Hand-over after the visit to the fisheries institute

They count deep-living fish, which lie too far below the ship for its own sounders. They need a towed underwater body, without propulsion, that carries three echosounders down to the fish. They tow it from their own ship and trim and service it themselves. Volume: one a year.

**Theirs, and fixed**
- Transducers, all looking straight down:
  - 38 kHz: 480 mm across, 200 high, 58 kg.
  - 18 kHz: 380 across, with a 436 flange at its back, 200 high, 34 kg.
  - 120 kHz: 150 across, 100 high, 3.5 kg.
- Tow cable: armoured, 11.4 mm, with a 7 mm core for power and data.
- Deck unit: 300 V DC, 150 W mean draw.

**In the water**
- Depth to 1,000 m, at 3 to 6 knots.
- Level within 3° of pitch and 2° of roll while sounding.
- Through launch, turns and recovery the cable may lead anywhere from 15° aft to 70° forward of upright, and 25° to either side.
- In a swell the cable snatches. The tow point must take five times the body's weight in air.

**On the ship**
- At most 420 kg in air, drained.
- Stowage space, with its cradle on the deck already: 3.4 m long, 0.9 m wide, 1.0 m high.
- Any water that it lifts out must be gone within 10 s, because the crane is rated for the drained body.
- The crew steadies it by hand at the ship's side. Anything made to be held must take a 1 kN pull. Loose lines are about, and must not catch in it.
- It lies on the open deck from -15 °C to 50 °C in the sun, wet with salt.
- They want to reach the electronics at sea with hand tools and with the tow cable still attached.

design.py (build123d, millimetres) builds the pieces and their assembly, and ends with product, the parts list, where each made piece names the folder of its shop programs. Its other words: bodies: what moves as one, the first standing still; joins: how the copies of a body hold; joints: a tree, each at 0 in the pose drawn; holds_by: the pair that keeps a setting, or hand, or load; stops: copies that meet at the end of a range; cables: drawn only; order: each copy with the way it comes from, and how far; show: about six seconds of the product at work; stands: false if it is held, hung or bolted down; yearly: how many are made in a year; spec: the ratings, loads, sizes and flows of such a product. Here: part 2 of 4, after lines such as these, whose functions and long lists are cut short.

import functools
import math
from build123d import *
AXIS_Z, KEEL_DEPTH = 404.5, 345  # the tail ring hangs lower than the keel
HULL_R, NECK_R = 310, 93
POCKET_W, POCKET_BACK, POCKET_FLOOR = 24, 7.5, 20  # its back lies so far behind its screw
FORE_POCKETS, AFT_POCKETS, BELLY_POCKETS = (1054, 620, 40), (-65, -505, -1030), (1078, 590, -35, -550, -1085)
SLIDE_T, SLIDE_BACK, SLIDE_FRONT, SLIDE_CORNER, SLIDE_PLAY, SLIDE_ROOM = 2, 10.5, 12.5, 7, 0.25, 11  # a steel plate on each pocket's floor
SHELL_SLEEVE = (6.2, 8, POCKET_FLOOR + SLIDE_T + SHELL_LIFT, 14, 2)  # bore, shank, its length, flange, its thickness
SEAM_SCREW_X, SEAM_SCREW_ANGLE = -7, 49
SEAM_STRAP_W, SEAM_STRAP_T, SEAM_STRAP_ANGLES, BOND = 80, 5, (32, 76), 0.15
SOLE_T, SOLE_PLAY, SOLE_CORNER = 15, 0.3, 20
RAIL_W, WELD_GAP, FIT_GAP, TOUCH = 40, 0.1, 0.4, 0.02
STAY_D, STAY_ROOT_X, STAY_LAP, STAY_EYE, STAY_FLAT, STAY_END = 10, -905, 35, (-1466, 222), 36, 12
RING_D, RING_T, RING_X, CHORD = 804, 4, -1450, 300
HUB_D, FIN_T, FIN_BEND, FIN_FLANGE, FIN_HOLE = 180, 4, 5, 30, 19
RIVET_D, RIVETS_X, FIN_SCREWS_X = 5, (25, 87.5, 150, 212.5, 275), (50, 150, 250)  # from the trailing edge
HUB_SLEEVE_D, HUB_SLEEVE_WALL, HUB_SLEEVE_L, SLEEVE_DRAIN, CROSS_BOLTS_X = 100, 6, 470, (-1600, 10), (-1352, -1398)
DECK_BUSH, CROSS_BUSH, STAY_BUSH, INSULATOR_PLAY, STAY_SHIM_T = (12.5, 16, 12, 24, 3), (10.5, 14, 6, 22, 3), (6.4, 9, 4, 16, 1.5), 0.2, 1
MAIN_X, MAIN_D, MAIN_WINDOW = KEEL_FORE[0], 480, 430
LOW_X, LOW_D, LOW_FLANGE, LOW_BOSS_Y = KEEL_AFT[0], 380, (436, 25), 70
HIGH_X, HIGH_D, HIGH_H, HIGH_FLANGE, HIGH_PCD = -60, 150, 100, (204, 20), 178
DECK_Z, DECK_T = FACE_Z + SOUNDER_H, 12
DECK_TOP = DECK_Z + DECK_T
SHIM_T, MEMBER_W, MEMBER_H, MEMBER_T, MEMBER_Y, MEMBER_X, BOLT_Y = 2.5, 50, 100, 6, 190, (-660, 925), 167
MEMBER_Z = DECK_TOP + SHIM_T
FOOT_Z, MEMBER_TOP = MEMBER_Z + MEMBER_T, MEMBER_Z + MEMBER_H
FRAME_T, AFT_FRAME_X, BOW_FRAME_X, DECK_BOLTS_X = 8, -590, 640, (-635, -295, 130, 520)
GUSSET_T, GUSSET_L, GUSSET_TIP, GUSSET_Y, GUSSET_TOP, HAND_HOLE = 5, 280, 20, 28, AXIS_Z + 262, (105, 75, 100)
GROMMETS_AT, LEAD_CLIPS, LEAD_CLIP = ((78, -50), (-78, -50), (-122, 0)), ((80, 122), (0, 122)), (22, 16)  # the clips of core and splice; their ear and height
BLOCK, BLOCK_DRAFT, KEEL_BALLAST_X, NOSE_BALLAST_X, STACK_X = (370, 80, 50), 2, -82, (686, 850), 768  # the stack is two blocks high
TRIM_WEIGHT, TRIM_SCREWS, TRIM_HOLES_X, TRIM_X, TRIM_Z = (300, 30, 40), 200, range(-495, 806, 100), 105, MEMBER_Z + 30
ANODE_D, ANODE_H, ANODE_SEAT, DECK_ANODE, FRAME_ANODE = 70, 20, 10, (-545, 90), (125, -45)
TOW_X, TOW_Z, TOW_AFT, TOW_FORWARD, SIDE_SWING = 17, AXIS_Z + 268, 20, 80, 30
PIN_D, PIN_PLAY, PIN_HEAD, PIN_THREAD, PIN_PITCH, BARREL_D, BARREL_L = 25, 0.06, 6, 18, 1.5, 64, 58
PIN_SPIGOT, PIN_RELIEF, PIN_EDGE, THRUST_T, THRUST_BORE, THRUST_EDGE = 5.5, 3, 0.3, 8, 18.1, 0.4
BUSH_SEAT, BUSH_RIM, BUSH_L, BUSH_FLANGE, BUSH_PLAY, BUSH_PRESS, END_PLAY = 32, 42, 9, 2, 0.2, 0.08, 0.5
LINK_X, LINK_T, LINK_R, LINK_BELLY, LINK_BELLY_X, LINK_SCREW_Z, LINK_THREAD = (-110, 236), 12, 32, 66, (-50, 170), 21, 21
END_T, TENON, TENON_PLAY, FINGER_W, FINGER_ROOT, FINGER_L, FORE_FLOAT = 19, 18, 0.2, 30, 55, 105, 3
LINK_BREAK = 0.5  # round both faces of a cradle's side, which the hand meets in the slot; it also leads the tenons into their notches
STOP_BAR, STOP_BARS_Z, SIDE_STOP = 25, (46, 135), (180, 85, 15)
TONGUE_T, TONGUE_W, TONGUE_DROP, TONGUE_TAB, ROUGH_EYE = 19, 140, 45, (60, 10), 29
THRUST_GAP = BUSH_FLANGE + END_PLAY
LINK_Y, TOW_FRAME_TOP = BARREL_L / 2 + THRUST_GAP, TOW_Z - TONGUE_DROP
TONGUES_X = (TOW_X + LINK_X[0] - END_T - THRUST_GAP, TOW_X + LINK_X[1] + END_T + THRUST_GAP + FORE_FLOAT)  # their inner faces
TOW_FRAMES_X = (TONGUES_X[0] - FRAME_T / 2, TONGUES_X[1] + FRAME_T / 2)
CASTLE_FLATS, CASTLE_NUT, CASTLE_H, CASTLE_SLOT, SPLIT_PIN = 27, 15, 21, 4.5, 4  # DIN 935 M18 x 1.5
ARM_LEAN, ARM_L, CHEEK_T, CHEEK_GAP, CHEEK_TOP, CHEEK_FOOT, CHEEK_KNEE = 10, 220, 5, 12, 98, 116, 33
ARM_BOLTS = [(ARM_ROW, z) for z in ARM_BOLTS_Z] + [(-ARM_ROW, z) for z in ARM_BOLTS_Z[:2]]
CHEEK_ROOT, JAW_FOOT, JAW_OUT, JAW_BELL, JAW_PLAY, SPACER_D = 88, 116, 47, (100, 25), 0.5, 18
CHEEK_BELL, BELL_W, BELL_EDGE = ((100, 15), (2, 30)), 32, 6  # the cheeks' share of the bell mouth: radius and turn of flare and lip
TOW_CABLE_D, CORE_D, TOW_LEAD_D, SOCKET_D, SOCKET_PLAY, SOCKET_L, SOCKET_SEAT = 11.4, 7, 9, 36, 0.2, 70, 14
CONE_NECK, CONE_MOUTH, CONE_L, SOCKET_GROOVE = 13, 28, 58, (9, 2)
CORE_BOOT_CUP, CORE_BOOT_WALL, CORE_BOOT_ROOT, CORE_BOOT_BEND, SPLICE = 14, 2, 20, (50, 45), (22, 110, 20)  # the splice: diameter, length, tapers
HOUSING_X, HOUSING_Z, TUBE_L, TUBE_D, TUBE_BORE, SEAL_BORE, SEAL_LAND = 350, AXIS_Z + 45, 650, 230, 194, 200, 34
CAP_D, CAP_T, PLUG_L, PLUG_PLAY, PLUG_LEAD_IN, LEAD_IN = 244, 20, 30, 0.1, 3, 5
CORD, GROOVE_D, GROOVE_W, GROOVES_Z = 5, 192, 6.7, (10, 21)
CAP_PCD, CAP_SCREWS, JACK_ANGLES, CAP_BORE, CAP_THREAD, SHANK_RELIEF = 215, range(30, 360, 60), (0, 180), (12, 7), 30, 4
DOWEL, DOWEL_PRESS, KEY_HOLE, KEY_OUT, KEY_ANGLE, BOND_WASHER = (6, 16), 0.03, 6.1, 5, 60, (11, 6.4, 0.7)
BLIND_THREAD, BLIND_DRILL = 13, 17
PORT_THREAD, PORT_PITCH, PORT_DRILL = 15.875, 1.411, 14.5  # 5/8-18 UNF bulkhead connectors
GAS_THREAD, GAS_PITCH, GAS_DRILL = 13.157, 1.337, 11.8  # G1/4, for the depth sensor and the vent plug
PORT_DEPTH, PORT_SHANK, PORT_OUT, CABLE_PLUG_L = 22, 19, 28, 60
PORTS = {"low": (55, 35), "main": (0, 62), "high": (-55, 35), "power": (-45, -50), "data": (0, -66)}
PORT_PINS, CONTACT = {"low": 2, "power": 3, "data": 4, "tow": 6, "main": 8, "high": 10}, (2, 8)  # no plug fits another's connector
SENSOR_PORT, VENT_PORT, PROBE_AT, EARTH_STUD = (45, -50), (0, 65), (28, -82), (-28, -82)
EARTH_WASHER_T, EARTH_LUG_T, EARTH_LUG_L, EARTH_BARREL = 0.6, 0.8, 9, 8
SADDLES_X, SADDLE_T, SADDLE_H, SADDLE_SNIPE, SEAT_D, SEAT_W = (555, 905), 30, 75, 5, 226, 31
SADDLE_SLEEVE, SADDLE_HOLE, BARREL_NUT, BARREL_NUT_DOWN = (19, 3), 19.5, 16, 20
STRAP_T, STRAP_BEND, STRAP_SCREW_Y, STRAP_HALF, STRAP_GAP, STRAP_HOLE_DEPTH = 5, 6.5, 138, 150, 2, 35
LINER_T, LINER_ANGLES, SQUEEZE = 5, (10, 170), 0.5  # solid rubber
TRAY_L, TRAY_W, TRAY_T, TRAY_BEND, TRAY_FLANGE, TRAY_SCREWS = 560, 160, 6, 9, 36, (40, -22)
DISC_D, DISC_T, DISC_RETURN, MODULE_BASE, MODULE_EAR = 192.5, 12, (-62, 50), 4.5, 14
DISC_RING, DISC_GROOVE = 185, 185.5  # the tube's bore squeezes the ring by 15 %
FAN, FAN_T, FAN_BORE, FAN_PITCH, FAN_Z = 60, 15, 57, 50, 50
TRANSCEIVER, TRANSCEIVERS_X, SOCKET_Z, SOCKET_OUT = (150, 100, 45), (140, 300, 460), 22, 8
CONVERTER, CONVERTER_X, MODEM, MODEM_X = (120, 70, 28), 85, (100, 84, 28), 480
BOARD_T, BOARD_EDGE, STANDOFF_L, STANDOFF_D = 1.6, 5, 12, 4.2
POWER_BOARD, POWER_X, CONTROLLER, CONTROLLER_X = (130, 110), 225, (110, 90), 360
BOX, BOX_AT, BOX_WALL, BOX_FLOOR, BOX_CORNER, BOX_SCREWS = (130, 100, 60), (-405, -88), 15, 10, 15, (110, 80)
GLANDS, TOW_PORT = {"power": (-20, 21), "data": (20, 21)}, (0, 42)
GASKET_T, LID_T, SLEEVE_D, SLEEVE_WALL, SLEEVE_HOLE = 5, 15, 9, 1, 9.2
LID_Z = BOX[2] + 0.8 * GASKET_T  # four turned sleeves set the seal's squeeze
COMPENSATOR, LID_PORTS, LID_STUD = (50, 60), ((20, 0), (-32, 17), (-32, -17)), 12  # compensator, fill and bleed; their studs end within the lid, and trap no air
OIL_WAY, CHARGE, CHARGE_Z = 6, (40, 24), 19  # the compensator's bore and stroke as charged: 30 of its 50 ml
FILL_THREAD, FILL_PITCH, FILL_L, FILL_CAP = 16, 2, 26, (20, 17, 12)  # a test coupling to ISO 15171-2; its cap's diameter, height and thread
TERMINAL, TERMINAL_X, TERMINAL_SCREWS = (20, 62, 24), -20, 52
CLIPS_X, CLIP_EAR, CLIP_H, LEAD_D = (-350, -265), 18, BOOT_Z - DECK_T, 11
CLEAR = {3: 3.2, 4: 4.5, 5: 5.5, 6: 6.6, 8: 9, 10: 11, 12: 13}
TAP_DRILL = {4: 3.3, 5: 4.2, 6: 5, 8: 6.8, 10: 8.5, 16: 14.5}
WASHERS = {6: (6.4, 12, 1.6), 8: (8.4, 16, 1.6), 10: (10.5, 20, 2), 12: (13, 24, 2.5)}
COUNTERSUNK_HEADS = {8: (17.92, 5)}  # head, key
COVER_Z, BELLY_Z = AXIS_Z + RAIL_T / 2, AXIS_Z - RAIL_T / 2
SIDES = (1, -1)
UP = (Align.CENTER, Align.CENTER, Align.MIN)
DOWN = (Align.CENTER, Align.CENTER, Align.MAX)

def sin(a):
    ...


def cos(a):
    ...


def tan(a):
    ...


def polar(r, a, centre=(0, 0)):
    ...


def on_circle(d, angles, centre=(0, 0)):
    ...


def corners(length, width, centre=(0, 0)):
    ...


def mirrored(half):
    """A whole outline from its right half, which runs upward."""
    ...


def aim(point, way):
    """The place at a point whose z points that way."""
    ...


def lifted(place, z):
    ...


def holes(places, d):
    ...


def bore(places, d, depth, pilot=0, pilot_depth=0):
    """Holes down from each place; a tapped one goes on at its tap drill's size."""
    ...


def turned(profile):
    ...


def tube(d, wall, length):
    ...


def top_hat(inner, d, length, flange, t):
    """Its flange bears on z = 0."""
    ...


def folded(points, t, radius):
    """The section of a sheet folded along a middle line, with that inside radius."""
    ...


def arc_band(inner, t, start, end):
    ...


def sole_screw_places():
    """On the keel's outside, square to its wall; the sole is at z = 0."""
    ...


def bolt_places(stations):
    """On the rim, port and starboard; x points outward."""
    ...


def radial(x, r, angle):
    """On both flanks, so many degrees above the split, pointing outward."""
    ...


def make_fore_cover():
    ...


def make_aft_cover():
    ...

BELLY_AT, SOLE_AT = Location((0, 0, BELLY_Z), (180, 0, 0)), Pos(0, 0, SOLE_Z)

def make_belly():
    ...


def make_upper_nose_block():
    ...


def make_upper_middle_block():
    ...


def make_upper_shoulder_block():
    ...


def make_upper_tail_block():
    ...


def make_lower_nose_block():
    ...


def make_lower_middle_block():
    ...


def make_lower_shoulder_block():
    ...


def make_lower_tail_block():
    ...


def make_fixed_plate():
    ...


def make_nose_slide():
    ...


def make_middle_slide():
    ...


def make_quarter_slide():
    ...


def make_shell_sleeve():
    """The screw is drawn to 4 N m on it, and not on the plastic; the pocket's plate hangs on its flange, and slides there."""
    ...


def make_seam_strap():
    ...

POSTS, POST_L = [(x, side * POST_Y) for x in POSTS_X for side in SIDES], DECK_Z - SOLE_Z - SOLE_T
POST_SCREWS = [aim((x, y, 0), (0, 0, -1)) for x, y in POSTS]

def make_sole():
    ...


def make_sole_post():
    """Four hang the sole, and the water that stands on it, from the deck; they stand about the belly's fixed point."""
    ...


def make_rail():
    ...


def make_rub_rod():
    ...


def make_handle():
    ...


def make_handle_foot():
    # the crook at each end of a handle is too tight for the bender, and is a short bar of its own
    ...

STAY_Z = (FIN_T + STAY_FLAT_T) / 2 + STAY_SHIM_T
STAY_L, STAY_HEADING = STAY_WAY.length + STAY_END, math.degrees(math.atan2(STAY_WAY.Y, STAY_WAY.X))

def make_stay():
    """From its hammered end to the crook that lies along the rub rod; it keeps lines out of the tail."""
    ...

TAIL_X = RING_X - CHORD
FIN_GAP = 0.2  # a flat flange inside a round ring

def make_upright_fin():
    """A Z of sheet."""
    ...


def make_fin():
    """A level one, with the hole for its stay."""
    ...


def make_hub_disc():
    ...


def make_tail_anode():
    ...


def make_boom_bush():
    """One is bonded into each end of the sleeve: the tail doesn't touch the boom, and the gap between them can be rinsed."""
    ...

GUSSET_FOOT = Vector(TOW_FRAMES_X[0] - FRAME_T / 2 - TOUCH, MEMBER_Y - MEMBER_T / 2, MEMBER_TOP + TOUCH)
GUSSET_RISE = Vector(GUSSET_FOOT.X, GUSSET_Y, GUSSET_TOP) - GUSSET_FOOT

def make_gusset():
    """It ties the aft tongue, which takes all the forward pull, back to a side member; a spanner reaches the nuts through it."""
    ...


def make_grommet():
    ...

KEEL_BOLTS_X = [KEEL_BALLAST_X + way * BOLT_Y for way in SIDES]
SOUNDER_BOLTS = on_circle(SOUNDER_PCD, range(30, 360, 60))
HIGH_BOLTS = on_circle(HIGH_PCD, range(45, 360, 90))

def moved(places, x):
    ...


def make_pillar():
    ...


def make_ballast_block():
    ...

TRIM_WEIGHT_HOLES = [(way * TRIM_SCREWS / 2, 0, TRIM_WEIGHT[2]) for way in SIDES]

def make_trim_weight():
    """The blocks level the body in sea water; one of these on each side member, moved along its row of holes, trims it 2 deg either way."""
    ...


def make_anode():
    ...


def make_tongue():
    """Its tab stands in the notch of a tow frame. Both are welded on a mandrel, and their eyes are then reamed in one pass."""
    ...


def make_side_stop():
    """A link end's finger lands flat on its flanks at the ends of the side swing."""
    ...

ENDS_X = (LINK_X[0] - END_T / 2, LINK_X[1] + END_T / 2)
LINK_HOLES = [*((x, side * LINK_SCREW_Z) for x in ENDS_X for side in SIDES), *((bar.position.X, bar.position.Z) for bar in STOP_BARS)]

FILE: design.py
def make_tow_link():
    """A side of the cradle; the link ends' tenons lie in its notches."""
    x0, x1 = LINK_X[0] - END_T, LINK_X[1] + END_T
    with BuildPart() as p:
        with BuildSketch():
            Polygon((x0, LINK_R), (x0, -LINK_R), (LINK_X[0], -LINK_R), *((x, -LINK_BELLY) for x in LINK_BELLY_X), (LINK_X[1], -LINK_R), (x1, -LINK_R), (x1, LINK_R), align=None)
            with Locations(*((x, 0) for x in ENDS_X)):
                Rectangle(END_T + TENON_PLAY, TENON + TENON_PLAY, mode=Mode.SUBTRACT)
            holes([(0, 0)], BUSH_SEAT)
            holes(LINK_HOLES, CLEAR[10])
        extrude(amount=LINK_T / 2, both=True)
        chamfer([edge for face in p.faces().filter_by(Plane.XY) for edge in face.outer_wire().edges()], LINK_BREAK)
    return p.part


END_THREADS = [aim((side * LINK_Y, way * LINK_SCREW_Z, 0), (side, 0, 0)) for side in SIDES for way in SIDES]
BAR_THREADS = [aim((0, 0, side * LINK_Y), (0, 0, side)) for side in SIDES]


def make_link_end():
    with BuildPart() as p:
        with BuildSketch():
            Polygon(*mirrored([(FINGER_W / 2, -FINGER_L), (FINGER_W / 2, -FINGER_ROOT), (LINK_Y, -LINK_R), (LINK_Y, LINK_R)]), align=None)
            Rectangle(2 * (LINK_Y + LINK_T), TENON)
            holes([(0, 0)], PIN_D)
        extrude(amount=END_T / 2, both=True)
        bore(END_THREADS, 10, LINK_THREAD, TAP_DRILL[10], LINK_THREAD + 4)
    return p.part


def make_stop_bar():
    """The cheeks' edges land flat on one at each end of the tow swing."""
    with BuildPart() as p:
        Box(STOP_BAR, STOP_BAR, 2 * LINK_Y)
        bore(BAR_THREADS, 10, LINK_THREAD, TAP_DRILL[10], LINK_THREAD + 4)
    return p.part


BUSH_IN, BUSH_OUT = (PIN_D + BUSH_PLAY) / 2, (BUSH_SEAT + BUSH_PRESS) / 2
BUSH_PROFILE = [(BUSH_IN, -BUSH_FLANGE), (BUSH_RIM / 2, -BUSH_FLANGE), (BUSH_RIM / 2, 0), (BUSH_OUT, 0), (BUSH_OUT, BUSH_L - 1), (BUSH_OUT - 0.5, BUSH_L), (BUSH_IN, BUSH_L)]


def make_pin_bush():
    return turned(BUSH_PROFILE)


PIN_R, SIDE_GRIP = (PIN_D - PIN_PLAY) / 2, END_T + TONGUE_T + 2 * THRUST_GAP
SPLIT_PIN_Z = SIDE_GRIP + THRUST_T + (CASTLE_NUT + CASTLE_H) / 2
HEAD_PROFILE = [(0, -PIN_HEAD), (PIN_D / 2 + 3, -PIN_HEAD), (PIN_D / 2 + 4, 1 - PIN_HEAD), (PIN_D / 2 + 4, 0), (PIN_R, 0)]
FORE_PIN_L = SIDE_GRIP + 2 * FORE_FLOAT
FORE_PIN_PROFILE = [*HEAD_PROFILE, (PIN_R, FORE_PIN_L - 1), (PIN_R - 1, FORE_PIN_L), (0, FORE_PIN_L)]


def side_pin_profile():
    """From under the head. A plain spigot centres the washer, which meets the shoulder while the bushes still have 1 of end play."""
    major, relief, end = PIN_THREAD / 2, PIN_THREAD / 2 - 0.7 * PIN_PITCH, round(SPLIT_PIN_Z) + 7
    spigot, start = SIDE_GRIP + PIN_SPIGOT, SIDE_GRIP + PIN_SPIGOT + PIN_RELIEF
    shoulder = [(PIN_R, SIDE_GRIP - PIN_EDGE), (PIN_R - PIN_EDGE, SIDE_GRIP), (major, SIDE_GRIP)]
    return [*HEAD_PROFILE, *shoulder, (major, spigot), (relief, spigot), (relief, start), (major, start), (major, end - 1.5), (major - 1.5, end), (0, end)]


def make_side_pin():
    """The aft one; its washer takes the forward pull."""
    with BuildPart() as p:
        add(turned(side_pin_profile()))
        bore([aim((0, PIN_THREAD, SPLIT_PIN_Z), (0, 1, 0))], SPLIT_PIN, 2 * PIN_THREAD)
    return p.part


THRUST_EYE = [(THRUST_BORE / 2 + THRUST_EDGE, 0), (THRUST_BORE / 2, THRUST_EDGE)]


def make_pin_washer():
    """A thrust collar as wide as the bush's flange, on which it runs; it fits either way round."""
    return turned([*THRUST_EYE, *((r, THRUST_T - z) for r, z in reversed(THRUST_EYE)), (BUSH_RIM / 2, THRUST_T), (BUSH_RIM / 2, 0)])


def make_fore_pin():
    """It floats in its tongue, whatever the welded frame's length."""
    return turned(FORE_PIN_PROFILE)


JOURNAL = [(BARREL_D / 2, BARREL_L / 2 - 1), (BARREL_D / 2 - 1, BARREL_L / 2), (PIN_R, BARREL_L / 2), (PIN_R, LINK_Y + LINK_T - 1), (PIN_R - 1, LINK_Y + LINK_T), (0, LINK_Y + LINK_T)]
SET_SCREW_AT = aim((BARREL_D / 2, 0, 0), (1, 0, 0))


def make_tow_pin():
    """A trunnion. The termination bears on its seat, so no weld or bolt of the arm carries the body; the cable goes in by the slot astern."""
    with BuildPart() as p:
        add(turned([*((r, -z) for r, z in reversed(JOURNAL)), *JOURNAL]))
        bore([aim((0, -BARREL_D / 2, 0), (0, -1, 0))], SOCKET_D, BARREL_D / 2 + SOCKET_SEAT, CHEEK_GAP, BARREL_D)
        Box(BARREL_D, BARREL_D, CHEEK_GAP, align=(Align.MAX, Align.CENTER, Align.CENTER), mode=Mode.SUBTRACT)
        bore([SET_SCREW_AT], 8, (BARREL_D - SOCKET_D) / 2 + 1)
    return p.part


def bell_arcs():
    """Flare and lip of a cheek whose inner face is up, as (centre's y and z, radius, slope at the start, turn); the lip ends at its top edge."""
    (flare, first), (lip, second) = CHEEK_BELL
    y, z = ARM_L - (flare - lip) * sin(first) - lip * sin(first + second), CHEEK_T / 2 - flare
    return [((y, z), flare, 0, first), (polar(flare - lip, 90 - first, (y, z)), lip, first, second)]


def cheek(inner):
    """Its inner face, on that side of z = 0, flares between the jaws, so a side lead bends the cable over a radius and not over an edge."""
    with BuildPart(mode=Mode.PRIVATE) as bell:
        for (y, z), radius, slope, turn in bell_arcs():
            with BuildSketch(Plane(origin=(0, y, z), x_dir=(1, 0, 0), z_dir=(0, -cos(slope), sin(slope)))):
                with Locations((0, radius + BELL_EDGE)):
                    SlotCenterToCenter(BELL_W, 2 * BELL_EDGE)
            revolve(axis=Axis((0, y, z), (-1, 0, 0)), revolution_arc=turn)
    with BuildPart() as p:
        with BuildSketch() as s:
            Polygon(*mirrored([(CHEEK_ROOT / 2, 0), (CHEEK_FOOT / 2, CHEEK_KNEE), (CHEEK_TOP / 2, ARM_L)]), align=None)
            fillet(s.vertices(), 2)
            holes([(0, 0)], BARREL_D + 2 * WELD_GAP)
            holes(ARM_BOLTS, CLEAR[10])
        extrude(amount=CHEEK_T / 2, both=True)
        add(bell.part if inner > 0 else bell.part.mirror(Plane.XY), mode=Mode.SUBTRACT)
    return p.part


def make_cheek():
    """The starboard one."""
    return cheek(-1)


def make_port_cheek():
    return cheek(1)


def make_socket_jaw():
    """Two make a bell mouth with the cheeks, which keeps the cable from bending at its socket; the aft one comes out to let the cable in."""
    (radius, turn), inner = JAW_BELL, TOW_CABLE_D / 2 + JAW_PLAY
    with BuildPart() as p:
        with BuildSketch():
            with BuildLine():
                bell = CenterArc((inner + radius, ARM_L - radius * sin(turn)), radius, 180 - turn, turn)
                Polyline(bell @ 1, (inner, JAW_FOOT), (JAW_OUT + 2, JAW_FOOT), (JAW_OUT, ARM_L), bell @ 0)
            make_face()
            holes(ARM_BOLTS[:2], CLEAR[10])
        extrude(amount=CHEEK_GAP / 2, both=True)
    return p.part


SOCKET_R, SOCKET_TAIL = (SOCKET_D - SOCKET_PLAY) / 2, SOCKET_SEAT - SOCKET_L
CONE = [(CONE_MOUTH / 2, SOCKET_TAIL), (CONE_NECK / 2, SOCKET_TAIL + CONE_L)]


def make_termination():
    """The cable's armour is broomed and potted in its cone, and wedges there; a set screw in its groove keeps it in while the cable is slack."""
    width, depth = SOCKET_GROOVE
    with BuildPart() as p:
        add(turned([*CONE, (CONE_NECK / 2, SOCKET_SEAT), (SOCKET_R - 1, SOCKET_SEAT), (SOCKET_R, SOCKET_SEAT - 1), (SOCKET_R, SOCKET_TAIL + 1), (SOCKET_R - 1, SOCKET_TAIL)]))
        add(Pos(0, 0, -width / 2) * tube(2 * SOCKET_R, depth, width), mode=Mode.SUBTRACT)
    return p.part


def make_socket_resin():
    """It holds the armour only: the cable's core passes through it unbroken, in its own watertight sheath."""
    # The armoured cable is the ship's, and is left off above the socket
    return turned([(CORE_D / 2, SOCKET_TAIL), *CONE, (CORE_D / 2, SOCKET_TAIL + CONE_L)])


def along_boot(share):
    """On the core's line in the boot, in the arm's coordinates; z points along the core, away from the socket."""
    radius, turn = CORE_BOOT_BEND
    x, z = polar(radius, 180 + share * turn, (radius, SOCKET_TAIL - CORE_BOOT_WALL))
    return Plane(origin=(x, 0, z), x_dir=(0, 1, 0), z_dir=(sin(share * turn), 0, -cos(share * turn)))


def make_core_boot():
    """A bend relief over the socket's tail. It leads the core forward, so the core clears the cradle when the arm lies flat."""
    cup, tip, shares = SOCKET_R + BOND, CORE_D + 2 * CORE_BOOT_WALL, (0, 0.25, 0.5, 0.75, 1)
    with BuildPart() as p:
        for share in shares:
            with BuildSketch(along_boot(share)):
                Circle((CORE_BOOT_ROOT + share * (tip - CORE_BOOT_ROOT)) / 2)
        loft()
        with Locations((0, 0, SOCKET_TAIL - CORE_BOOT_WALL)):
            Cylinder(cup + CORE_BOOT_WALL, CORE_BOOT_CUP + CORE_BOOT_WALL, align=UP)
        bore([(0, 0, SOCKET_TAIL + CORE_BOOT_CUP)], 2 * cup, CORE_BOOT_CUP, CORE_D, CORE_BOOT_CUP + CORE_BOOT_WALL)
        with BuildSketch(along_boot(0)):
            Circle(CORE_D / 2)
        revolve(axis=Axis((CORE_BOOT_BEND[0], 0, SOCKET_TAIL - CORE_BOOT_WALL), (0, -1, 0)), revolution_arc=CORE_BOOT_BEND[1] + 5, mode=Mode.SUBTRACT)
    return p.part


def make_splice():
    """The core joins the tow lead in it, at rest on the frame and free of the cable's pull."""
    d, length, taper = SPLICE
    half = [(d / 2, length / 2 - taper), (TOW_LEAD_D / 2 + 1.5, length / 2), (0, length / 2)]
    return turned([*((r, -z) for r, z in reversed(half)), *half])


def make_arm_spacer():
    return tube(SPACER_D, (SPACER_D - CLEAR[10]) / 2, CHEEK_GAP)


# ---------------------------------------------------------------- pressure housing; the wire inserts of its threads are left out

LEAD_SLOPE = tan(15)
TUBE_END = [(TUBE_D / 2, 1), (TUBE_D / 2 - 1, 0), (SEAL_BORE / 2 + LEAD_IN * LEAD_SLOPE, 0), (SEAL_BORE / 2, LEAD_IN), (SEAL_BORE / 2, SEAL_LAND), (TUBE_BORE / 2, SEAL_LAND + 5)]


def tube_ends(angles):
    return [aim((x, y, z), (0, 0, way)) for z, way in ((0, -1), (TUBE_L, 1)) for x, y in on_circle(CAP_PCD, angles)]


SEATS = [(x - HOUSING_X - SEAT_W / 2, x - HOUSING_X + SEAT_W / 2) for x in SADDLES_X]
CAP_KEY, SADDLE_KEY = tube_ends([KEY_ANGLE])[0], aim((0, -SEAT_D / 2, 0), (0, 1, 0))
SEAT_KEY = Pos(0, 0, SADDLES_X[0] - HOUSING_X) * SADDLE_KEY * Rotation(180, 0, 0)
KEY_DEPTH = DOWEL[1] - KEY_OUT + 1


def make_housing_tube():
    """Its two turned seats hold it lengthwise. One dowel clocks it to the aft saddle and one the aft cap to it, so the roll sensor keeps its zero."""
    with BuildPart() as p:
        add(turned([*TUBE_END, *((r, TUBE_L - z) for r, z in reversed(TUBE_END))]))
        for z, _ in SEATS:
            add(Pos(0, 0, z) * tube(TUBE_D, (TUBE_D - SEAT_D) / 2, SEAT_W), mode=Mode.SUBTRACT)
        bore(tube_ends(CAP_SCREWS), 6, CAP_THREAD, TAP_DRILL[6], CAP_THREAD + 4)
        bore(tube_ends(CAP_SCREWS), CLEAR[6], SHANK_RELIEF)
        bore(tube_ends(JACK_ANGLES), DOWEL[0] - DOWEL_PRESS, DOWEL[1] + 1)
        bore([CAP_KEY], DOWEL[0] - DOWEL_PRESS, KEY_DEPTH)
        bore([SEAT_KEY], KEY_HOLE, KEY_OUT + 1)
    return p.part


PLUG_R = (SEAL_BORE - PLUG_PLAY) / 2
CAP_PROFILE = [(0, -CAP_T), (CAP_D / 2 - 1, -CAP_T), (CAP_D / 2, 1 - CAP_T), (CAP_D / 2, 0), (PLUG_R, 0), (PLUG_R, PLUG_L - PLUG_LEAD_IN), (PLUG_R - PLUG_LEAD_IN * LEAD_SLOPE, PLUG_L), (0, PLUG_L)]


def outside(places):
    return [aim((x, y, -CAP_T), (0, 0, -1)) for x, y in places]


@functools.cache
def cap_blank():
    """A plug with two radial seals. Its six screws start before the first seal enters; two fully threaded M6 in its tapped holes jack it out."""
    with BuildPart() as p:
        add(turned(CAP_PROFILE))
        for z in GROOVES_Z:
            add(Pos(0, 0, z - GROOVE_W / 2) * tube(SEAL_BORE, (SEAL_BORE - GROOVE_D) / 2, GROOVE_W), mode=Mode.SUBTRACT)
        bore(outside(on_circle(CAP_PCD, CAP_SCREWS)), *CAP_BORE, CLEAR[6], CAP_T)
        bore(outside(on_circle(CAP_PCD, JACK_ANGLES)), 6, CAP_T)
        bore(outside([(0, 0)]), 8, BLIND_THREAD, TAP_DRILL[8], BLIND_DRILL)
    return p.part


TRAY_HOLES = [(side * TRAY_SCREWS[0], TRAY_SCREWS[1]) for side in SIDES]


def make_aft_cap():
    with BuildPart() as p:
        add(cap_blank())
        bore(outside(PORTS.values()), PORT_THREAD, PORT_DEPTH, PORT_DRILL, CAP_T + PLUG_L)
        bore(outside([SENSOR_PORT]), GAS_THREAD, PORT_DEPTH, GAS_DRILL, CAP_T + PLUG_L)
        bore(outside(on_circle(CAP_PCD, [KEY_ANGLE])), KEY_HOLE, CAP_T)
        bore([(x, y, PLUG_L) for x, y in (*TRAY_HOLES, EARTH_STUD)], 5, BLIND_THREAD, TAP_DRILL[5], BLIND_DRILL)
    return p.part


def make_fore_cap():
    with BuildPart() as p:
        add(cap_blank())
        bore(outside([VENT_PORT]), GAS_THREAD, PORT_DEPTH, GAS_DRILL, CAP_T + PLUG_L)
    return p.part


def make_o_ring():
    with BuildPart() as p:
        Torus((GROOVE_D + SEAL_BORE) / 4, CORD / 2)
    return p.part


def port_fitting(thread, flats, body_d, length, shank=PORT_SHANK):
    """It bears on z = 0 with its face seal."""
    with BuildPart() as p:
        with BuildSketch():
            RegularPolygon(flats / 2, 6, major_radius=False)
        extrude(amount=10)
        Cylinder(body_d / 2, length, align=UP)
        Cylinder(thread / 2, shank, align=DOWN)
    return p.part


def contacts(port):
    """Each pin count has a circle of its own."""
    count = PORT_PINS[port]
    return on_circle(8 + count, [360 * k / count for k in range(count)])


def make_bulkhead_connector(port):
    with BuildPart() as p:
        add(port_fitting(PORT_THREAD, 25, 24, PORT_OUT))
        with Locations(*((x, y, PORT_OUT) for x, y in contacts(port))):
            Cylinder(CONTACT[0] / 2, CONTACT[1], align=UP)
    return p.part


def make_depth_sensor():
    with BuildPart() as p:
        add(port_fitting(GAS_THREAD, 22, 21, 35))
        bore([(0, 0, 35)], 4, 6)
    return p.part


def make_vent_plug():
    return port_fitting(GAS_THREAD, 19, 14, 14)


def make_cable_plug(port):
    """Its locking sleeve screws onto the connector; z = 0 is the connector's end."""
    with BuildPart() as p:
        add(turned([(0, 0), (12, 0), (12, -14), (16, -14), (16, 14), (12, 18), (12, 26), (7, CABLE_PLUG_L - 14), (0, CABLE_PLUG_L - 14)]))
        bore([(x, y, CONTACT[1] + 1) for x, y in contacts(port)], CONTACT[0], CONTACT[1] + 1)
    return p.part


def make_earth_washer():
    return tube(10, 2.35, EARTH_WASHER_T)


def make_bond_washer():
    """Under one screw of each cap it bites into a masked seat, and so joins tube and caps to the earth and to the anodes."""
    d, inner, t = BOND_WASHER
    return tube(d, (d - inner) / 2, t)


def make_earth_lug():
    with BuildPart() as p:
        with BuildSketch():
            Circle(5)
            Rectangle(EARTH_LUG_L, 4, align=(Align.MIN, Align.CENTER))
            holes([(0, 0)], 5.3)
        extrude(amount=EARTH_LUG_T)
        with Locations((EARTH_LUG_L, 0, 0)):
            Cylinder(2.2, EARTH_BARREL, align=UP)
    return p.part


def make_leak_probe():
    with BuildPart() as p:
        Box(20, 10, 5, align=UP)
    return p.part


SADDLE_HALF, SADDLE_TOP = MEMBER_Y - MEMBER_T - 2, FOOT_Z + SADDLE_H - HOUSING_Z
STRAP_R = SEAT_D / 2 + LINER_T - SQUEEZE


def on_saddle(y, z=0):
    return [aim((side * y, SADDLE_TOP + z, 0), (0, 1, 0)) for side in SIDES]


BARREL_NUTS = [(side * STRAP_SCREW_Y, SADDLE_TOP - BARREL_NUT_DOWN) for side in SIDES]


def make_saddle():
    """Its corners are sniped for the root fillets of the side members."""
    foot = SADDLE_TOP - SADDLE_H
    with BuildPart() as p:
        with BuildSketch():
            Polygon(*mirrored([(SADDLE_HALF - SADDLE_SNIPE, foot), (SADDLE_HALF, foot + SADDLE_SNIPE), (SADDLE_HALF, SADDLE_TOP)]), align=None)
            holes([(0, 0)], SEAT_D)
            holes(BARREL_NUTS, BARREL_NUT + 0.2)
        extrude(amount=SADDLE_T / 2, both=True)
        bore(on_saddle(BOLT_Y), SADDLE_HOLE, SADDLE_H)
        bore(on_saddle(STRAP_SCREW_Y), CLEAR[8], STRAP_HOLE_DEPTH)
        bore([lifted(SADDLE_KEY, 1)], DOWEL[0] - DOWEL_PRESS, KEY_DEPTH + 1)
    return p.part


def make_saddle_sleeve():
    """It takes the bolt's preload."""
    return tube(*SADDLE_SLEEVE, SADDLE_H)


def make_barrel_nut():
    with BuildPart() as p:
        Cylinder(BARREL_NUT / 2, SADDLE_T, rotation=(0, 90, 0))
        Cylinder(4, BARREL_NUT, mode=Mode.SUBTRACT)
    return p.part


STRAP_FOOT = SADDLE_TOP + STRAP_GAP + STRAP_T / 2
STRAP_LEG = [(STRAP_R + STRAP_T / 2, 0), (STRAP_R + STRAP_T / 2, STRAP_FOOT), (STRAP_HALF, STRAP_FOOT)]


def make_housing_strap():
    """Its feet stand clear of the saddle, so all of the screws' force goes onto the tube."""
    leg = folded(STRAP_LEG, STRAP_T, STRAP_BEND)
    with BuildPart() as p:
        with BuildSketch():
            add([arc_band(STRAP_R, STRAP_T, 0, 180), leg, leg.mirror(Plane.YZ)])
        extrude(amount=SADDLE_T / 2, both=True)
        bore(on_saddle(STRAP_SCREW_Y, STRAP_GAP + STRAP_T), CLEAR[8], STRAP_T)
    return p.part


def make_strap_liner():
    with BuildPart() as p:
        with BuildSketch():
            add(arc_band(STRAP_R - LINER_T, LINER_T, *LINER_ANGLES))
        extrude(amount=SADDLE_T / 2, both=True)
    return p.part


# ---------------------------------------------------------------- electronics


def module_holes(size, x=0):
    return corners(size[0] - MODULE_EAR, size[1] - MODULE_EAR, (x, 0))


def board_holes(size, x=0):
    return corners(size[0] - 2 * BOARD_EDGE, size[1] - 2 * BOARD_EDGE, (x, 0))


UPPER_TAPS = [q for x in TRANSCEIVERS_X for q in module_holes(TRANSCEIVER, x)]
LOWER_TAPS = module_holes(CONVERTER, CONVERTER_X) + module_holes(MODEM, MODEM_X)

STANDOFFS = board_holes(POWER_BOARD, POWER_X) + board_holes(CONTROLLER, CONTROLLER_X)
TRAY_LINE = [(TRAY_T / 2, -TRAY_FLANGE), (TRAY_T / 2, -TRAY_T / 2), (TRAY_L - TRAY_T / 2, -TRAY_T / 2), (TRAY_L - TRAY_T / 2, -TRAY_FLANGE)]


def make_tray():
    with BuildPart() as p:
        with BuildSketch(Plane.XZ):
            add(folded(TRAY_LINE, TRAY_T, TRAY_BEND))
        extrude(amount=TRAY_W / 2, both=True)
        bore(UPPER_TAPS + LOWER_TAPS, 4, TRAY_T)
        bore(STANDOFFS, STANDOFF_D, TRAY_T)
        bore([aim((TRAY_L, y, z), (1, 0, 0)) for y, z in TRAY_HOLES], CLEAR[5], TRAY_L)
    return p.part


FAN_HOLES = corners(FAN_PITCH, FAN_PITCH, (0, FAN_Z))


def make_tray_disc():
    """The fan draws the air along the transceivers; it comes back under the tray, and gives its heat to the tube."""
    with BuildPart() as p:
        with BuildSketch():
            Circle(DISC_D / 2)
            holes([(0, FAN_Z)], FAN_BORE - 2)
            holes([(0, DISC_RETURN[0])], DISC_RETURN[1])
            holes(TRAY_HOLES, 5)
            holes(FAN_HOLES, 4)
        extrude(amount=DISC_T)
        add(Pos(0, 0, (DISC_T - GROOVE_W) / 2) * tube(DISC_D, (DISC_D - DISC_GROOVE) / 2, GROOVE_W), mode=Mode.SUBTRACT)
    return p.part


def make_disc_ring():
    """Soft and greased, it slides down the tube's bore, and there holds the tray's far end without play."""
    with BuildPart() as p:
        Torus((DISC_RING + CORD) / 2, CORD / 2)
    return p.part


def make_fan():
    with BuildPart() as p:
        with BuildSketch():
            RectangleRounded(FAN, FAN, 4)
            holes([(0, 0)], FAN_BORE)
            holes(corners(FAN_PITCH, FAN_PITCH), CLEAR[4])
            Circle(FAN / 4)
        extrude(amount=FAN_T)
        for turn in (0, 90):
            Box(FAN - 1, 3, 2, rotation=(0, 0, turn), align=UP)
    return p.part


def module(size, sockets):
    """A cased unit on a base plate, with keyed sockets (x, side) in its flanks."""
    length, width, height = size
    with BuildPart() as p:
        Box(length - 2 * MODULE_EAR, width, height, align=UP)
        fillet(p.edges().filter_by(Axis.Z), 4)
        with BuildSketch():
            RectangleRounded(length, width, 4)
            holes(module_holes(size), CLEAR[4])
        extrude(amount=MODULE_BASE)
        with Locations(*((x, side * (width + SOCKET_OUT) / 2, SOCKET_Z) for x, side in sockets)):
            Box(12, SOCKET_OUT, 10)
    return p.part


TRANSCEIVER_SOCKETS = {"transducer": (-30, 1), "supply": (-30, -1), "network": (30, -1)}
CONVERTER_SOCKETS = {"in": (-10, 1), "out": (25, -1)}
MODEM_SOCKETS = {"low": (-22, 1), "main": (0, 1), "high": (22, 1), "controller": (-20, -1), "line": (20, -1)}


def make_transceiver():
    return module(TRANSCEIVER, TRANSCEIVER_SOCKETS.values())


def make_converter():
    return module(CONVERTER, CONVERTER_SOCKETS.values())


def make_modem():
    return module(MODEM, MODEM_SOCKETS.values())


def bare_board(size):
    with BuildPart() as p:
        with BuildSketch():
            Rectangle(*size)
            holes(board_holes(size), CLEAR[3])
        extrude(amount=BOARD_T)
    return p.part


def make_power_board():
    return bare_board(POWER_BOARD)


def make_controller_board():
    return bare_board(CONTROLLER)


TERMINAL_HOLES = [(TERMINAL_X, side * TERMINAL_SCREWS / 2) for side in SIDES]
TERMINAL_PILOT, GLAND_THREAD, GLAND_DRILL = (2.3, 7.5), 10, 20
TOW_PORT_AT = aim((BOX[0] / 2, *TOW_PORT), (1, 0, 0))


def gland_places():
    return [aim((BOX[0] / 2, y, z), (1, 0, 0)) for y, z in GLANDS.values()]


def box_plan(hole=SLEEVE_HOLE):
    with BuildSketch() as s:
        RectangleRounded(*BOX[:2], 8)
        holes(corners(*BOX_SCREWS), hole)
    return s.sketch


def well_plan():
    with BuildSketch() as s:
        RectangleRounded(BOX[0] - 2 * BOX_WALL, BOX[1] - 2 * BOX_WALL, BOX_CORNER)
    return s.sketch


def make_junction_box():
    with BuildPart() as p:
        extrude(box_plan(), amount=BOX[2])
        extrude(Pos(0, 0, BOX_FLOOR) * well_plan(), amount=BOX[2], mode=Mode.SUBTRACT)
        bore(gland_places(), 16, GLAND_THREAD, TAP_DRILL[16], GLAND_DRILL)
        bore([TOW_PORT_AT], PORT_THREAD, BOX_WALL)
        bore([(x, y, BOX_FLOOR) for x, y in TERMINAL_HOLES], *TERMINAL_PILOT)
    return p.part


def make_box_gasket():
    with BuildPart() as p:
        with BuildSketch():
            add(box_plan())
            add(well_plan(), mode=Mode.SUBTRACT)
        extrude(amount=GASKET_T)
    return p.part


def make_box_lid():
    with BuildPart() as p:
        with BuildSketch():
            add(box_plan(CLEAR[6]))
            holes(LID_PORTS, GAS_THREAD)
        extrude(amount=LID_T)
    return p.part


def charge():
    """The oil in the compensator and in its stud."""
    d, stroke = CHARGE
    return turned([(0, -LID_STUD), (OIL_WAY / 2, -LID_STUD), (OIL_WAY / 2, CHARGE_Z), (d / 2, CHARGE_Z), (d / 2, CHARGE_Z + stroke), (0, CHARGE_Z + stroke)])


def make_compensator():
    """A spring behind its rolling diaphragm keeps the oil 0.3 bar over the sea, so a gland can only leak outward. Its rod stands out by the charge."""
    neck = 14
    with BuildPart() as p:
        add(port_fitting(GAS_THREAD, 19, 14, neck, LID_STUD))
        with Locations((0, 0, neck)):
            Cylinder(COMPENSATOR[0] / 2, COMPENSATOR[1], align=UP)
        chamfer(p.edges().sort_by(Axis.Z)[-1], 3)
        with Locations((0, 0, neck + COMPENSATOR[1])):
            Cylinder(2, CHARGE[1], align=UP)
        add(charge(), mode=Mode.SUBTRACT)
    return p.part


def make_fill_coupling():
    """The pump's hose screws onto it and lifts its ball valve, which shuts again as the hose comes off."""
    with BuildPart() as p:
        add(port_fitting(GAS_THREAD, 19, FILL_THREAD, FILL_L, LID_STUD))
        bore([(0, 0, FILL_L)], 4, 8)
    return p.part


def make_fill_cap():
    """It bears on z = 0, the coupling's end."""
    d, height, depth = FILL_CAP
    return turned([(0, 0), (FILL_THREAD / 2, 0), (FILL_THREAD / 2, -depth), (d / 2, -depth), (d / 2, height - depth - 1), (d / 2 - 1, height - depth), (0, height - depth)])


def make_bleed_valve():
    """Its screw seats on a cone, and has a nipple for a clear hose."""
    with BuildPart() as p:
        add(port_fitting(GAS_THREAD, 19, 7, 26, LID_STUD))
        add(Pos(0, 0, 13) * hexagon(8, 5))
        bore([(0, 0, 26)], 2, 8)
    return p.part


def make_box_oil():
    """The well, the lid's ports and the compensator's charge. At 1500 m and 4 C it shrinks by 11 ml; on a hot deck it grows by 12."""
    with BuildPart() as p:
        extrude(Pos(0, 0, BOX_FLOOR) * well_plan(), amount=LID_Z - BOX_FLOOR)
        with Locations((TERMINAL_X, 0, BOX_FLOOR)):
            Box(*TERMINAL, align=UP, mode=Mode.SUBTRACT)
        bore([TOW_PORT_AT], PORT_THREAD, PORT_SHANK)
        with Locations(*((x, y, LID_Z) for x, y in LID_PORTS)):
            Cylinder(GAS_DRILL / 2, LID_T - LID_STUD, align=UP)
        add(Pos(*LID_PORTS[0], LID_Z + LID_T) * charge())
    return p.part


def make_box_sleeve():
    return tube(SLEEVE_D, SLEEVE_WALL, LID_Z)


def make_terminal_block():
    length, width, height = TERMINAL
    with BuildPart() as p:
        Box(length, width, 3, align=UP)
        Box(length, TERMINAL_SCREWS - 10, height, align=UP)
        bore([(0, y, 3) for _, y in TERMINAL_HOLES], CLEAR[3], 3)
    return p.part


def make_cable_clip(d, ear=CLIP_EAR, height=CLIP_H):
    """Its screw is at the origin, and the lead runs along x."""
    with BuildPart() as p:
        with BuildSketch(Plane.YZ):
            with Locations((ear, height)):
                Circle(d / 2 + 4)
                Rectangle(8, height, align=(Align.CENTER, Align.MAX))
                Circle(d / 2, mode=Mode.SUBTRACT)
            with Locations((-8, 0)):
                Rectangle(ear + 8, 2, align=(Align.MIN, Align.MIN))
        extrude(amount=8, both=True)
        bore([(0, 0, 2)], CLEAR[6], 2)
    return p.part


# ---------------------------------------------------------------- standard parts, all A4 stainless unless named otherwise
# Bolts have lock nuts; screws in tapped metal go in with thread locker, which also keeps the sea out of the thread.

CAP_HEADS = {3: (5.5, 2.5), 4: (7, 3), 5: (8.5, 4), 6: (10, 5), 8: (13, 6), 10: (16, 8)}
BUTTON_HEADS = {4: (7.6, 2.2, 2.5), 6: (10.5, 3.3, 4)}
HEXAGONS = {6: (10, 4, 5.2, 7), 10: (16, 6.4, 8.4, 11.4), 12: (18, 7.5, 10.8, 14.4)}  # flats, head, nut, lock nut
PAN_HEADS = {2.9: (5.6, 2.4), 4.2: (8, 3.5)}


def hexagon(flats, height):
    r, cut = flats / 2 / cos(30), flats / 16
    with BuildPart() as p:
        with BuildSketch():
            RegularPolygon(r, 6)
        extrude(amount=height)
        add(turned([(0, 0), (r + 0.1, 0), (r + 0.1, height - cut), (flats / 2 - 0.1, height), (0, height)]), mode=Mode.INTERSECT)
    return p.part


def socket_screw(d, length, head, key):
    height = head[-1][1]
    with BuildPart() as p:
        add(turned([(0, -length), (d / 2, -length), (d / 2, 0), *head, (0, height)]))
        with BuildSketch(Plane.XY.offset(height)):
            RegularPolygon(key / 2, 6, major_radius=False)
        extrude(amount=-0.55 * height, mode=Mode.SUBTRACT)
    return p.part


@functools.cache
def make_cap_screw(d, length):
    head, key = CAP_HEADS[d]
    return socket_screw(d, length, [(head / 2, 0), (head / 2, 0.9 * d), (0.45 * head, d)], key)


@functools.cache
def make_button_screw(d, length):
    head, height, key = BUTTON_HEADS[d]
    return socket_screw(d, length, [(head / 2, 0), (head / 2, 0.15 * height), (0.42 * head, 0.55 * height), (0.26 * head, height)], key)


@functools.cache
def make_countersunk_screw(d, length):
    head, key = COUNTERSUNK_HEADS[d]
    with BuildPart() as p:
        add(turned([(0, -length), (d / 2, -length), (d / 2, (d - head) / 2), (head / 2, 0), (0, 0)]))
        with BuildSketch():
            RegularPolygon(key / 2, 6, major_radius=False)
        extrude(amount=-0.4 * d, mode=Mode.SUBTRACT)
    return p.part


def make_set_screw(d, length):
    with BuildPart() as p:
        add(turned([(0, -length), (0.425 * d, -length), (d / 2, 0.075 * d - length), (d / 2, 0), (0, 0)]))
        with BuildSketch():
            RegularPolygon(d / 4, 6, major_radius=False)
        extrude(amount=-0.75 * d, mode=Mode.SUBTRACT)
    return p.part


@functools.cache
def make_hex_bolt(d, length):
    with BuildPart() as p:
        add(hexagon(*HEXAGONS[d][:2]))
        Cylinder(d / 2, length, align=DOWN)
    return p.part


@functools.cache
def make_lock_nut(d):
    flats, _, nut, overall = HEXAGONS[d]
    with BuildPart() as p:
        add(hexagon(flats, nut))
        Cylinder(0.43 * flats, overall, align=UP)
        bore([(0, 0, overall)], d, overall)
    return p.part


@functools.cache
def make_washer(d):
    inner, outer, t = WASHERS[d]
    return tube(outer, (outer - inner) / 2, t)


@functools.cache
def make_tapping_screw(d, length):
    head, height = PAN_HEADS[d]
    return turned([(0, -length), (0.1 * d, -length), (d / 2, 0.8 * d - length), (d / 2, 0), (head / 2, 0), (head / 2, 0.55 * height), (head / 3, height), (0, height)])


RIVET_GRIP = RING_T + FIN_GAP + FIN_T


def make_rivet():
    head = [(RIVET_D / 2, 0), (0.87 * RIVET_D, 0), (0.7 * RIVET_D, 1.5), (0.38 * RIVET_D, 2.6), (0, 3)]
    return turned([*((r, -RIVET_GRIP - z) for r, z in reversed(head)), *head])


def make_castle_nut():
    with BuildPart() as p:
        add(hexagon(CASTLE_FLATS, CASTLE_NUT))
        Cylinder(CASTLE_FLATS / 2 - 1, CASTLE_H, align=UP)
        bore([(0, 0, CASTLE_H)], PIN_THREAD, CASTLE_H)
        with Locations(*(Location((0, 0, CASTLE_H), a) for a in (90, 30, 150))):
            Box(2 * CASTLE_FLATS, CASTLE_SLOT, CASTLE_H - CASTLE_NUT, align=DOWN, mode=Mode.SUBTRACT)
    return p.part


def make_split_pin():
    """Along z, its legs spread behind the nut."""
    r = SPLIT_PIN / 2 - 0.15
    with BuildPart() as p:
        Cylinder(r, CASTLE_FLATS + 2 * r)
        with Locations(aim((0, 0, CASTLE_FLATS / 2 + 2 * r), (0, 1, 0))):
            Cylinder(2 * r, 2 * r - 0.2)
            Cylinder(r - 0.2, 2 * r, mode=Mode.SUBTRACT)
        with Locations((0, 0, -CASTLE_FLATS / 2 - r / 2)):
            Box(4 * SPLIT_PIN, 2 * r - 0.2, r)
    return p.part


def make_dowel():
    with BuildPart() as p:
        Cylinder(DOWEL[0] / 2, DOWEL[1], align=UP)
        chamfer(p.edges().filter_by(GeomType.CIRCLE), 0.6)
    return p.part


def make_stay_shim():
    inner, _, _, d, _ = STAY_BUSH
    return tube(d, (d - inner) / 2, STAY_SHIM_T)


def make_standoff():
    return tube(STANDOFF_D, (STANDOFF_D - 3) / 2, STANDOFF_L)


def make_gland():
    with BuildPart() as p:
        add(hexagon(19, 3.5))
        add(turned([(0, -8), (8, -8), (8, 0), (7.6, 0), (7.6, 5.5), (10.6, 5.5), (10.6, 20), (7.6, 25), (0, 25)]))
        bore([(0, 0, 25)], 9.5, 33)
    return p.part


# ---------------------------------------------------------------- places

AXIS = Pos(0, 0, AXIS_Z)
BOTH = (AXIS, AXIS * Rotation(180, 0, 0))
FLIP = Rotation(180, 0, 0)
COVER_AT, TAIL_AT = Pos(0, 0, COVER_Z), Pos(TAIL_X, 0, AXIS_Z)
CRADLE = Pos(TOW_X, 0, TOW_Z)
ARM = CRADLE * Rotation(0, -ARM_LEAN, 0)
TRAY_AT = Pos(HOUSING_X + PLUG_L, 0, HOUSING_Z)
BOX_PLACE = Pos(*BOX_AT, DECK_TOP)


def across(x, z=AXIS_Z):
    """A plate that stands across the hull: its x to port, its y up."""
    return Plane(origin=(x, 0, z), x_dir=(0, 1, 0), z_dir=(1, 0, 0)).location


def under_tray(x, z=TRAY_T):
    return TRAY_AT * Pos(x, 0, -z) * FLIP


AFT_CAP_AT = across(HOUSING_X, HOUSING_Z)
FORE_CAP_AT = across(HOUSING_X + TUBE_L, HOUSING_Z) * Rotation(0, 180, 0)
CAPS = (AFT_CAP_AT, FORE_CAP_AT)
PORT_AT = {name: AFT_CAP_AT * place for name, place in zip(PORTS, outside(PORTS.values()))} | {"tow": BOX_PLACE * TOW_PORT_AT}
PLUG_AT = {name: lifted(place, PORT_OUT) for name, place in PORT_AT.items()}
CAP_SCREW_AT = [cap * lifted(q, -CAP_BORE[1]) for cap in CAPS for q in outside(on_circle(CAP_PCD, CAP_SCREWS))]
BONDED = CAP_SCREW_AT[:: len(CAP_SCREWS)]
LID_PORT_AT = [BOX_PLACE * Pos(x, y, LID_Z + LID_T) for x, y in LID_PORTS]
SENSOR_AT, PROBE_PLACE = AFT_CAP_AT * outside([SENSOR_PORT])[0], AFT_CAP_AT * Pos(*PROBE_AT, PLUG_L)
EARTH_AT = AFT_CAP_AT * Location((*EARTH_STUD, PLUG_L + EARTH_WASHER_T), 120)
TRANSCEIVER_AT = {name: TRAY_AT * Pos(x, 0, 0) for name, x in zip(("low", "main", "high"), TRANSCEIVERS_X)}
POWER_AT, CONTROLLER_AT = under_tray(POWER_X, STANDOFF_L), under_tray(CONTROLLER_X, STANDOFF_L)
UPPER_AT, LOWER_AT = [COVER_AT * q for q in bolt_places(FORE_POCKETS + AFT_POCKETS)], [BELLY_AT * q for q in bolt_places(BELLY_POCKETS)]
POCKETS = [lifted(q, SHELL_SLEEVE[2]) for q in UPPER_AT + LOWER_AT]
UPPER_PLATES, LOWER_PLATES = ([lifted(q, POCKET_FLOOR + SLIDE_T / 2) * Rotation(180 * (k % 2), 0, 0) for k, q in enumerate(row)] for row in (UPPER_AT, LOWER_AT))
ANODES = [Pos(*DECK_ANODE, DECK_TOP), across(AFT_FRAME_X) * Pos(*FRAME_ANODE, FRAME_T / 2), *(cap * outside([(0, 0)])[0] for cap in CAPS)]
SIDE_PIN_AT = CRADLE * Plane(origin=(LINK_X[0], 0, 0), x_dir=(0, 0, 1), z_dir=(-1, 0, 0)).location
SPLIT_AT = lifted(SIDE_PIN_AT, SPLIT_PIN_Z) * Rotation(90, 0, 0)
TONGUE_AT = [across(x + way * TONGUE_T / 2, TOW_Z) * Rotation(0, 90 - 90 * way, 0) for x, way in zip(TONGUES_X, (-1, 1))]
LINK_SCREW_AT = [CRADLE * aim((x, side * (LINK_Y + LINK_T), z), (0, side, 0)) for side in SIDES for x, z in LINK_HOLES]
GUSSET_SLOPE = math.degrees(math.atan2(GUSSET_RISE.Z, -GUSSET_RISE.Y))
GUSSETS = [
    Location((GUSSET_FOOT.X, side * GUSSET_FOOT.Y, GUSSET_FOOT.Z), 180) * Rotation(90 - side * (90 - GUSSET_SLOPE), 0, 0) * Pos(0, 0, side * GUSSET_T / 2) for side in SIDES
]
GROMMETS = [across(TOW_FRAMES_X[0]) * Pos(*at) for at in GROMMETS_AT]
CORE_CLIP_AT, SPLICE_CLIP_AT = (Plane(origin=(TONGUES_X[0], y, AXIS_Z + z), x_dir=(0, -1, 0), z_dir=(1, 0, 0)).location for y, z in LEAD_CLIPS)
SPLICE_AT = SPLICE_CLIP_AT * aim((0, *LEAD_CLIP), (1, 0, 0))
TRIM_AT = [Plane(origin=(TRIM_X, side * MEMBER_Y, TRIM_Z), x_dir=(1, 0, 0), z_dir=(0, side, 0)).location for side in SIDES]
TRIM_SCREW_AT = [q * Pos(*at) for q in TRIM_AT for at in TRIM_WEIGHT_HOLES]
DISC_AT = across(HOUSING_X + PLUG_L + TRAY_L, HOUSING_Z)
STRAP_SCREW_AT = [across(x, HOUSING_Z) * q for x in SADDLES_X for q in on_saddle(STRAP_SCREW_Y, STRAP_GAP + STRAP_T)]
TRAY_SCREW_AT = [TRAY_AT * aim((x, y, z), (way, 0, 0)) for x, way in ((TRAY_T + EARTH_WASHER_T, 1), (TRAY_L - TRAY_T, -1)) for y, z in TRAY_HOLES]
ARM_PLATE = ARM * Plane.XZ.location
ARM_HALF = CHEEK_GAP / 2 + CHEEK_T
STAY_EYES = [Pos(STAY_EYE[0], side * STAY_EYE[1], AXIS_Z + STAY_Z) for side in SIDES]
STAYS = [eye * Rotation(roll, 0, STAY_HEADING) * Pos(-STAY_END, 0, 0) for eye, roll in zip(STAY_EYES, (0, 180))]


def both_sides(stations, z):
    return [Pos(x, side * BOLT_Y, z) for x in stations for side in SIDES]


# Each through bolt of the frame: the face under its head's washer, and its grip
DECK_BOLTS = [(lifted(q * FLIP, DECK_BUSH[4]), FOOT_Z - DECK_Z + DECK_BUSH[4]) for q in both_sides(DECK_BOLTS_X, DECK_Z)]
BALLAST_BOLTS = [
    (q * FLIP, MEMBER_T + high * BLOCK[2])
    for stations, high in (((*KEEL_BOLTS_X, *NOSE_BALLAST_X), 1), ([STACK_X], 2))
    for q in both_sides(stations, MEMBER_Z - high * BLOCK[2])
]
SADDLE_BOLTS = [(q, SADDLE_H + MEMBER_T) for q in both_sides(SADDLES_X, FOOT_Z + SADDLE_H)]
FRAME_BOLTS = DECK_BOLTS + BALLAST_BOLTS + SADDLE_BOLTS
CROSS_BUSH_AT = [q * Pos(x, 0, HUB_SLEEVE_D / 2) for q in BOTH for x in CROSS_BOLTS_X]  # the bolts work as pins, and are drawn only snug
STAY_BUSH_AT = [lifted(q, -STAY_Z - FIN_T / 2) * FLIP for q in STAY_EYES]
ARM_BOLT_AT = [ARM_PLATE * Pos(x, z, ARM_HALF) for x, z in ARM_BOLTS]
DECK_SCREWS = [Pos(x, y, DECK_TOP) for x, y in moved(SOUNDER_BOLTS, MAIN_X) + moved(HIGH_BOLTS, HIGH_X) + moved(SOUNDER_BOLTS, LOW_X)]

if __name__ == "__main__":
    rail, rub_rod, handle, handle_foot, stay, hub_disc = make_rail(), make_rub_rod(), make_handle(), make_handle_foot(), make_stay(), make_hub_disc()
    fin, upright_fin, boom_bush, tail_anode, stay_shim = make_fin(), make_upright_fin(), make_boom_bush(), make_tail_anode(), make_stay_shim()
    deck_bush, cross_bush, stay_bush = top_hat(*DECK_BUSH), top_hat(*CROSS_BUSH), top_hat(*STAY_BUSH)
    seam_strap, gusset, grommet, pillar, post = make_seam_strap(), make_gusset(), make_grommet(), make_pillar(), make_sole_post()
    sleeve, shell_sleeve, saddle_sleeve, barrel_nut = make_box_sleeve(), make_shell_sleeve(), make_saddle_sleeve(), make_barrel_nut()
    block, trim_weight, anode, rivet = make_ballast_block(), make_trim_weight(), make_anode(), make_rivet()
    nose_slide, middle_slide, fixed_plate, quarter_slide = make_nose_slide(), make_middle_slide(), make_fixed_plate(), make_quarter_slide()
    tongue, side_stop, tow_link, link_end, stop_bar, bush = make_tongue(), make_side_stop(), make_tow_link(), make_link_end(), make_stop_bar(), make_pin_bush()
    jaw, o_ring, dowel, earth_washer, bond_washer = make_socket_jaw(), make_o_ring(), make_dowel(), make_earth_washer(), make_bond_washer()
    saddle, strap, liner = make_saddle(), make_housing_strap(), make_strap_liner()
    transceiver, standoff, gland, clip = make_transceiver(), make_standoff(), make_gland(), make_cable_clip(LEAD_D)
    upper_nose, upper_middle, upper_shoulder, upper_tail = make_upper_nose_block(), make_upper_middle_block(), make_upper_shoulder_block(), make_upper_tail_block()
    lower_nose, lower_middle, lower_shoulder, lower_tail = make_lower_nose_block(), make_lower_middle_block(), make_lower_shoulder_block(), make_lower_tail_block()
    assembly = Compound(children=[
        COVER_AT * make_fore_cover(),  # Fore cover-1
        COVER_AT * make_aft_cover(),  # Aft cover-1
        BELLY_AT * make_belly(),  # Belly-1
        SOLE_AT * make_sole(),  # Sole-1
        *[SOLE_AT * q * make_tapping_screw(4.2, 22) for q in sole_screw_places()],  # Sole screw
        *[SOLE_AT * Pos(x, y, SOLE_T) * post for x, y in POSTS],  # Sole post
        *[SOLE_AT * q * make_countersunk_screw(8, 35) for q in POST_SCREWS],  # Post foot screw
        *[Pos(x, y, DECK_TOP) * make_washer(8) for x, y in POSTS],  # Post washer
        *[Pos(x, y, DECK_TOP + WASHERS[8][2]) * make_cap_screw(8, 35) for x, y in POSTS],  # Post screw
        *[COVER_AT * Location((SEAM_SCREW_X, 0, 0), a) * seam_strap for a in (0, 180)],  # Seam strap
        *[COVER_AT * q * make_button_screw(4, 10) for q in radial(SEAM_SCREW_X, HULL_R, SEAM_SCREW_ANGLE)],  # Seam screw
        *[q * upper_nose for q in UPPER_AT[:2]],  # Upper nose block
        *[q * upper_middle for q in UPPER_AT[2:8]],  # Upper middle block
        *[q * upper_shoulder for q in UPPER_AT[8:10]],  # Upper shoulder block
        *[q * upper_tail for q in UPPER_AT[10:]],  # Upper tail block
        *[q * lower_nose for q in LOWER_AT[:2]],  # Lower nose block
        *[q * lower_middle for q in LOWER_AT[2:6]],  # Lower middle block
        *[q * lower_shoulder for q in LOWER_AT[6:8]],  # Lower shoulder block
        *[q * lower_tail for q in LOWER_AT[8:]],  # Lower tail block
        *[q * nose_slide for q in UPPER_PLATES[:2] + LOWER_PLATES[:2]],  # Nose slide
        *[q * middle_slide for q in UPPER_PLATES[2:4] + LOWER_PLATES[2:4]],  # Middle slide
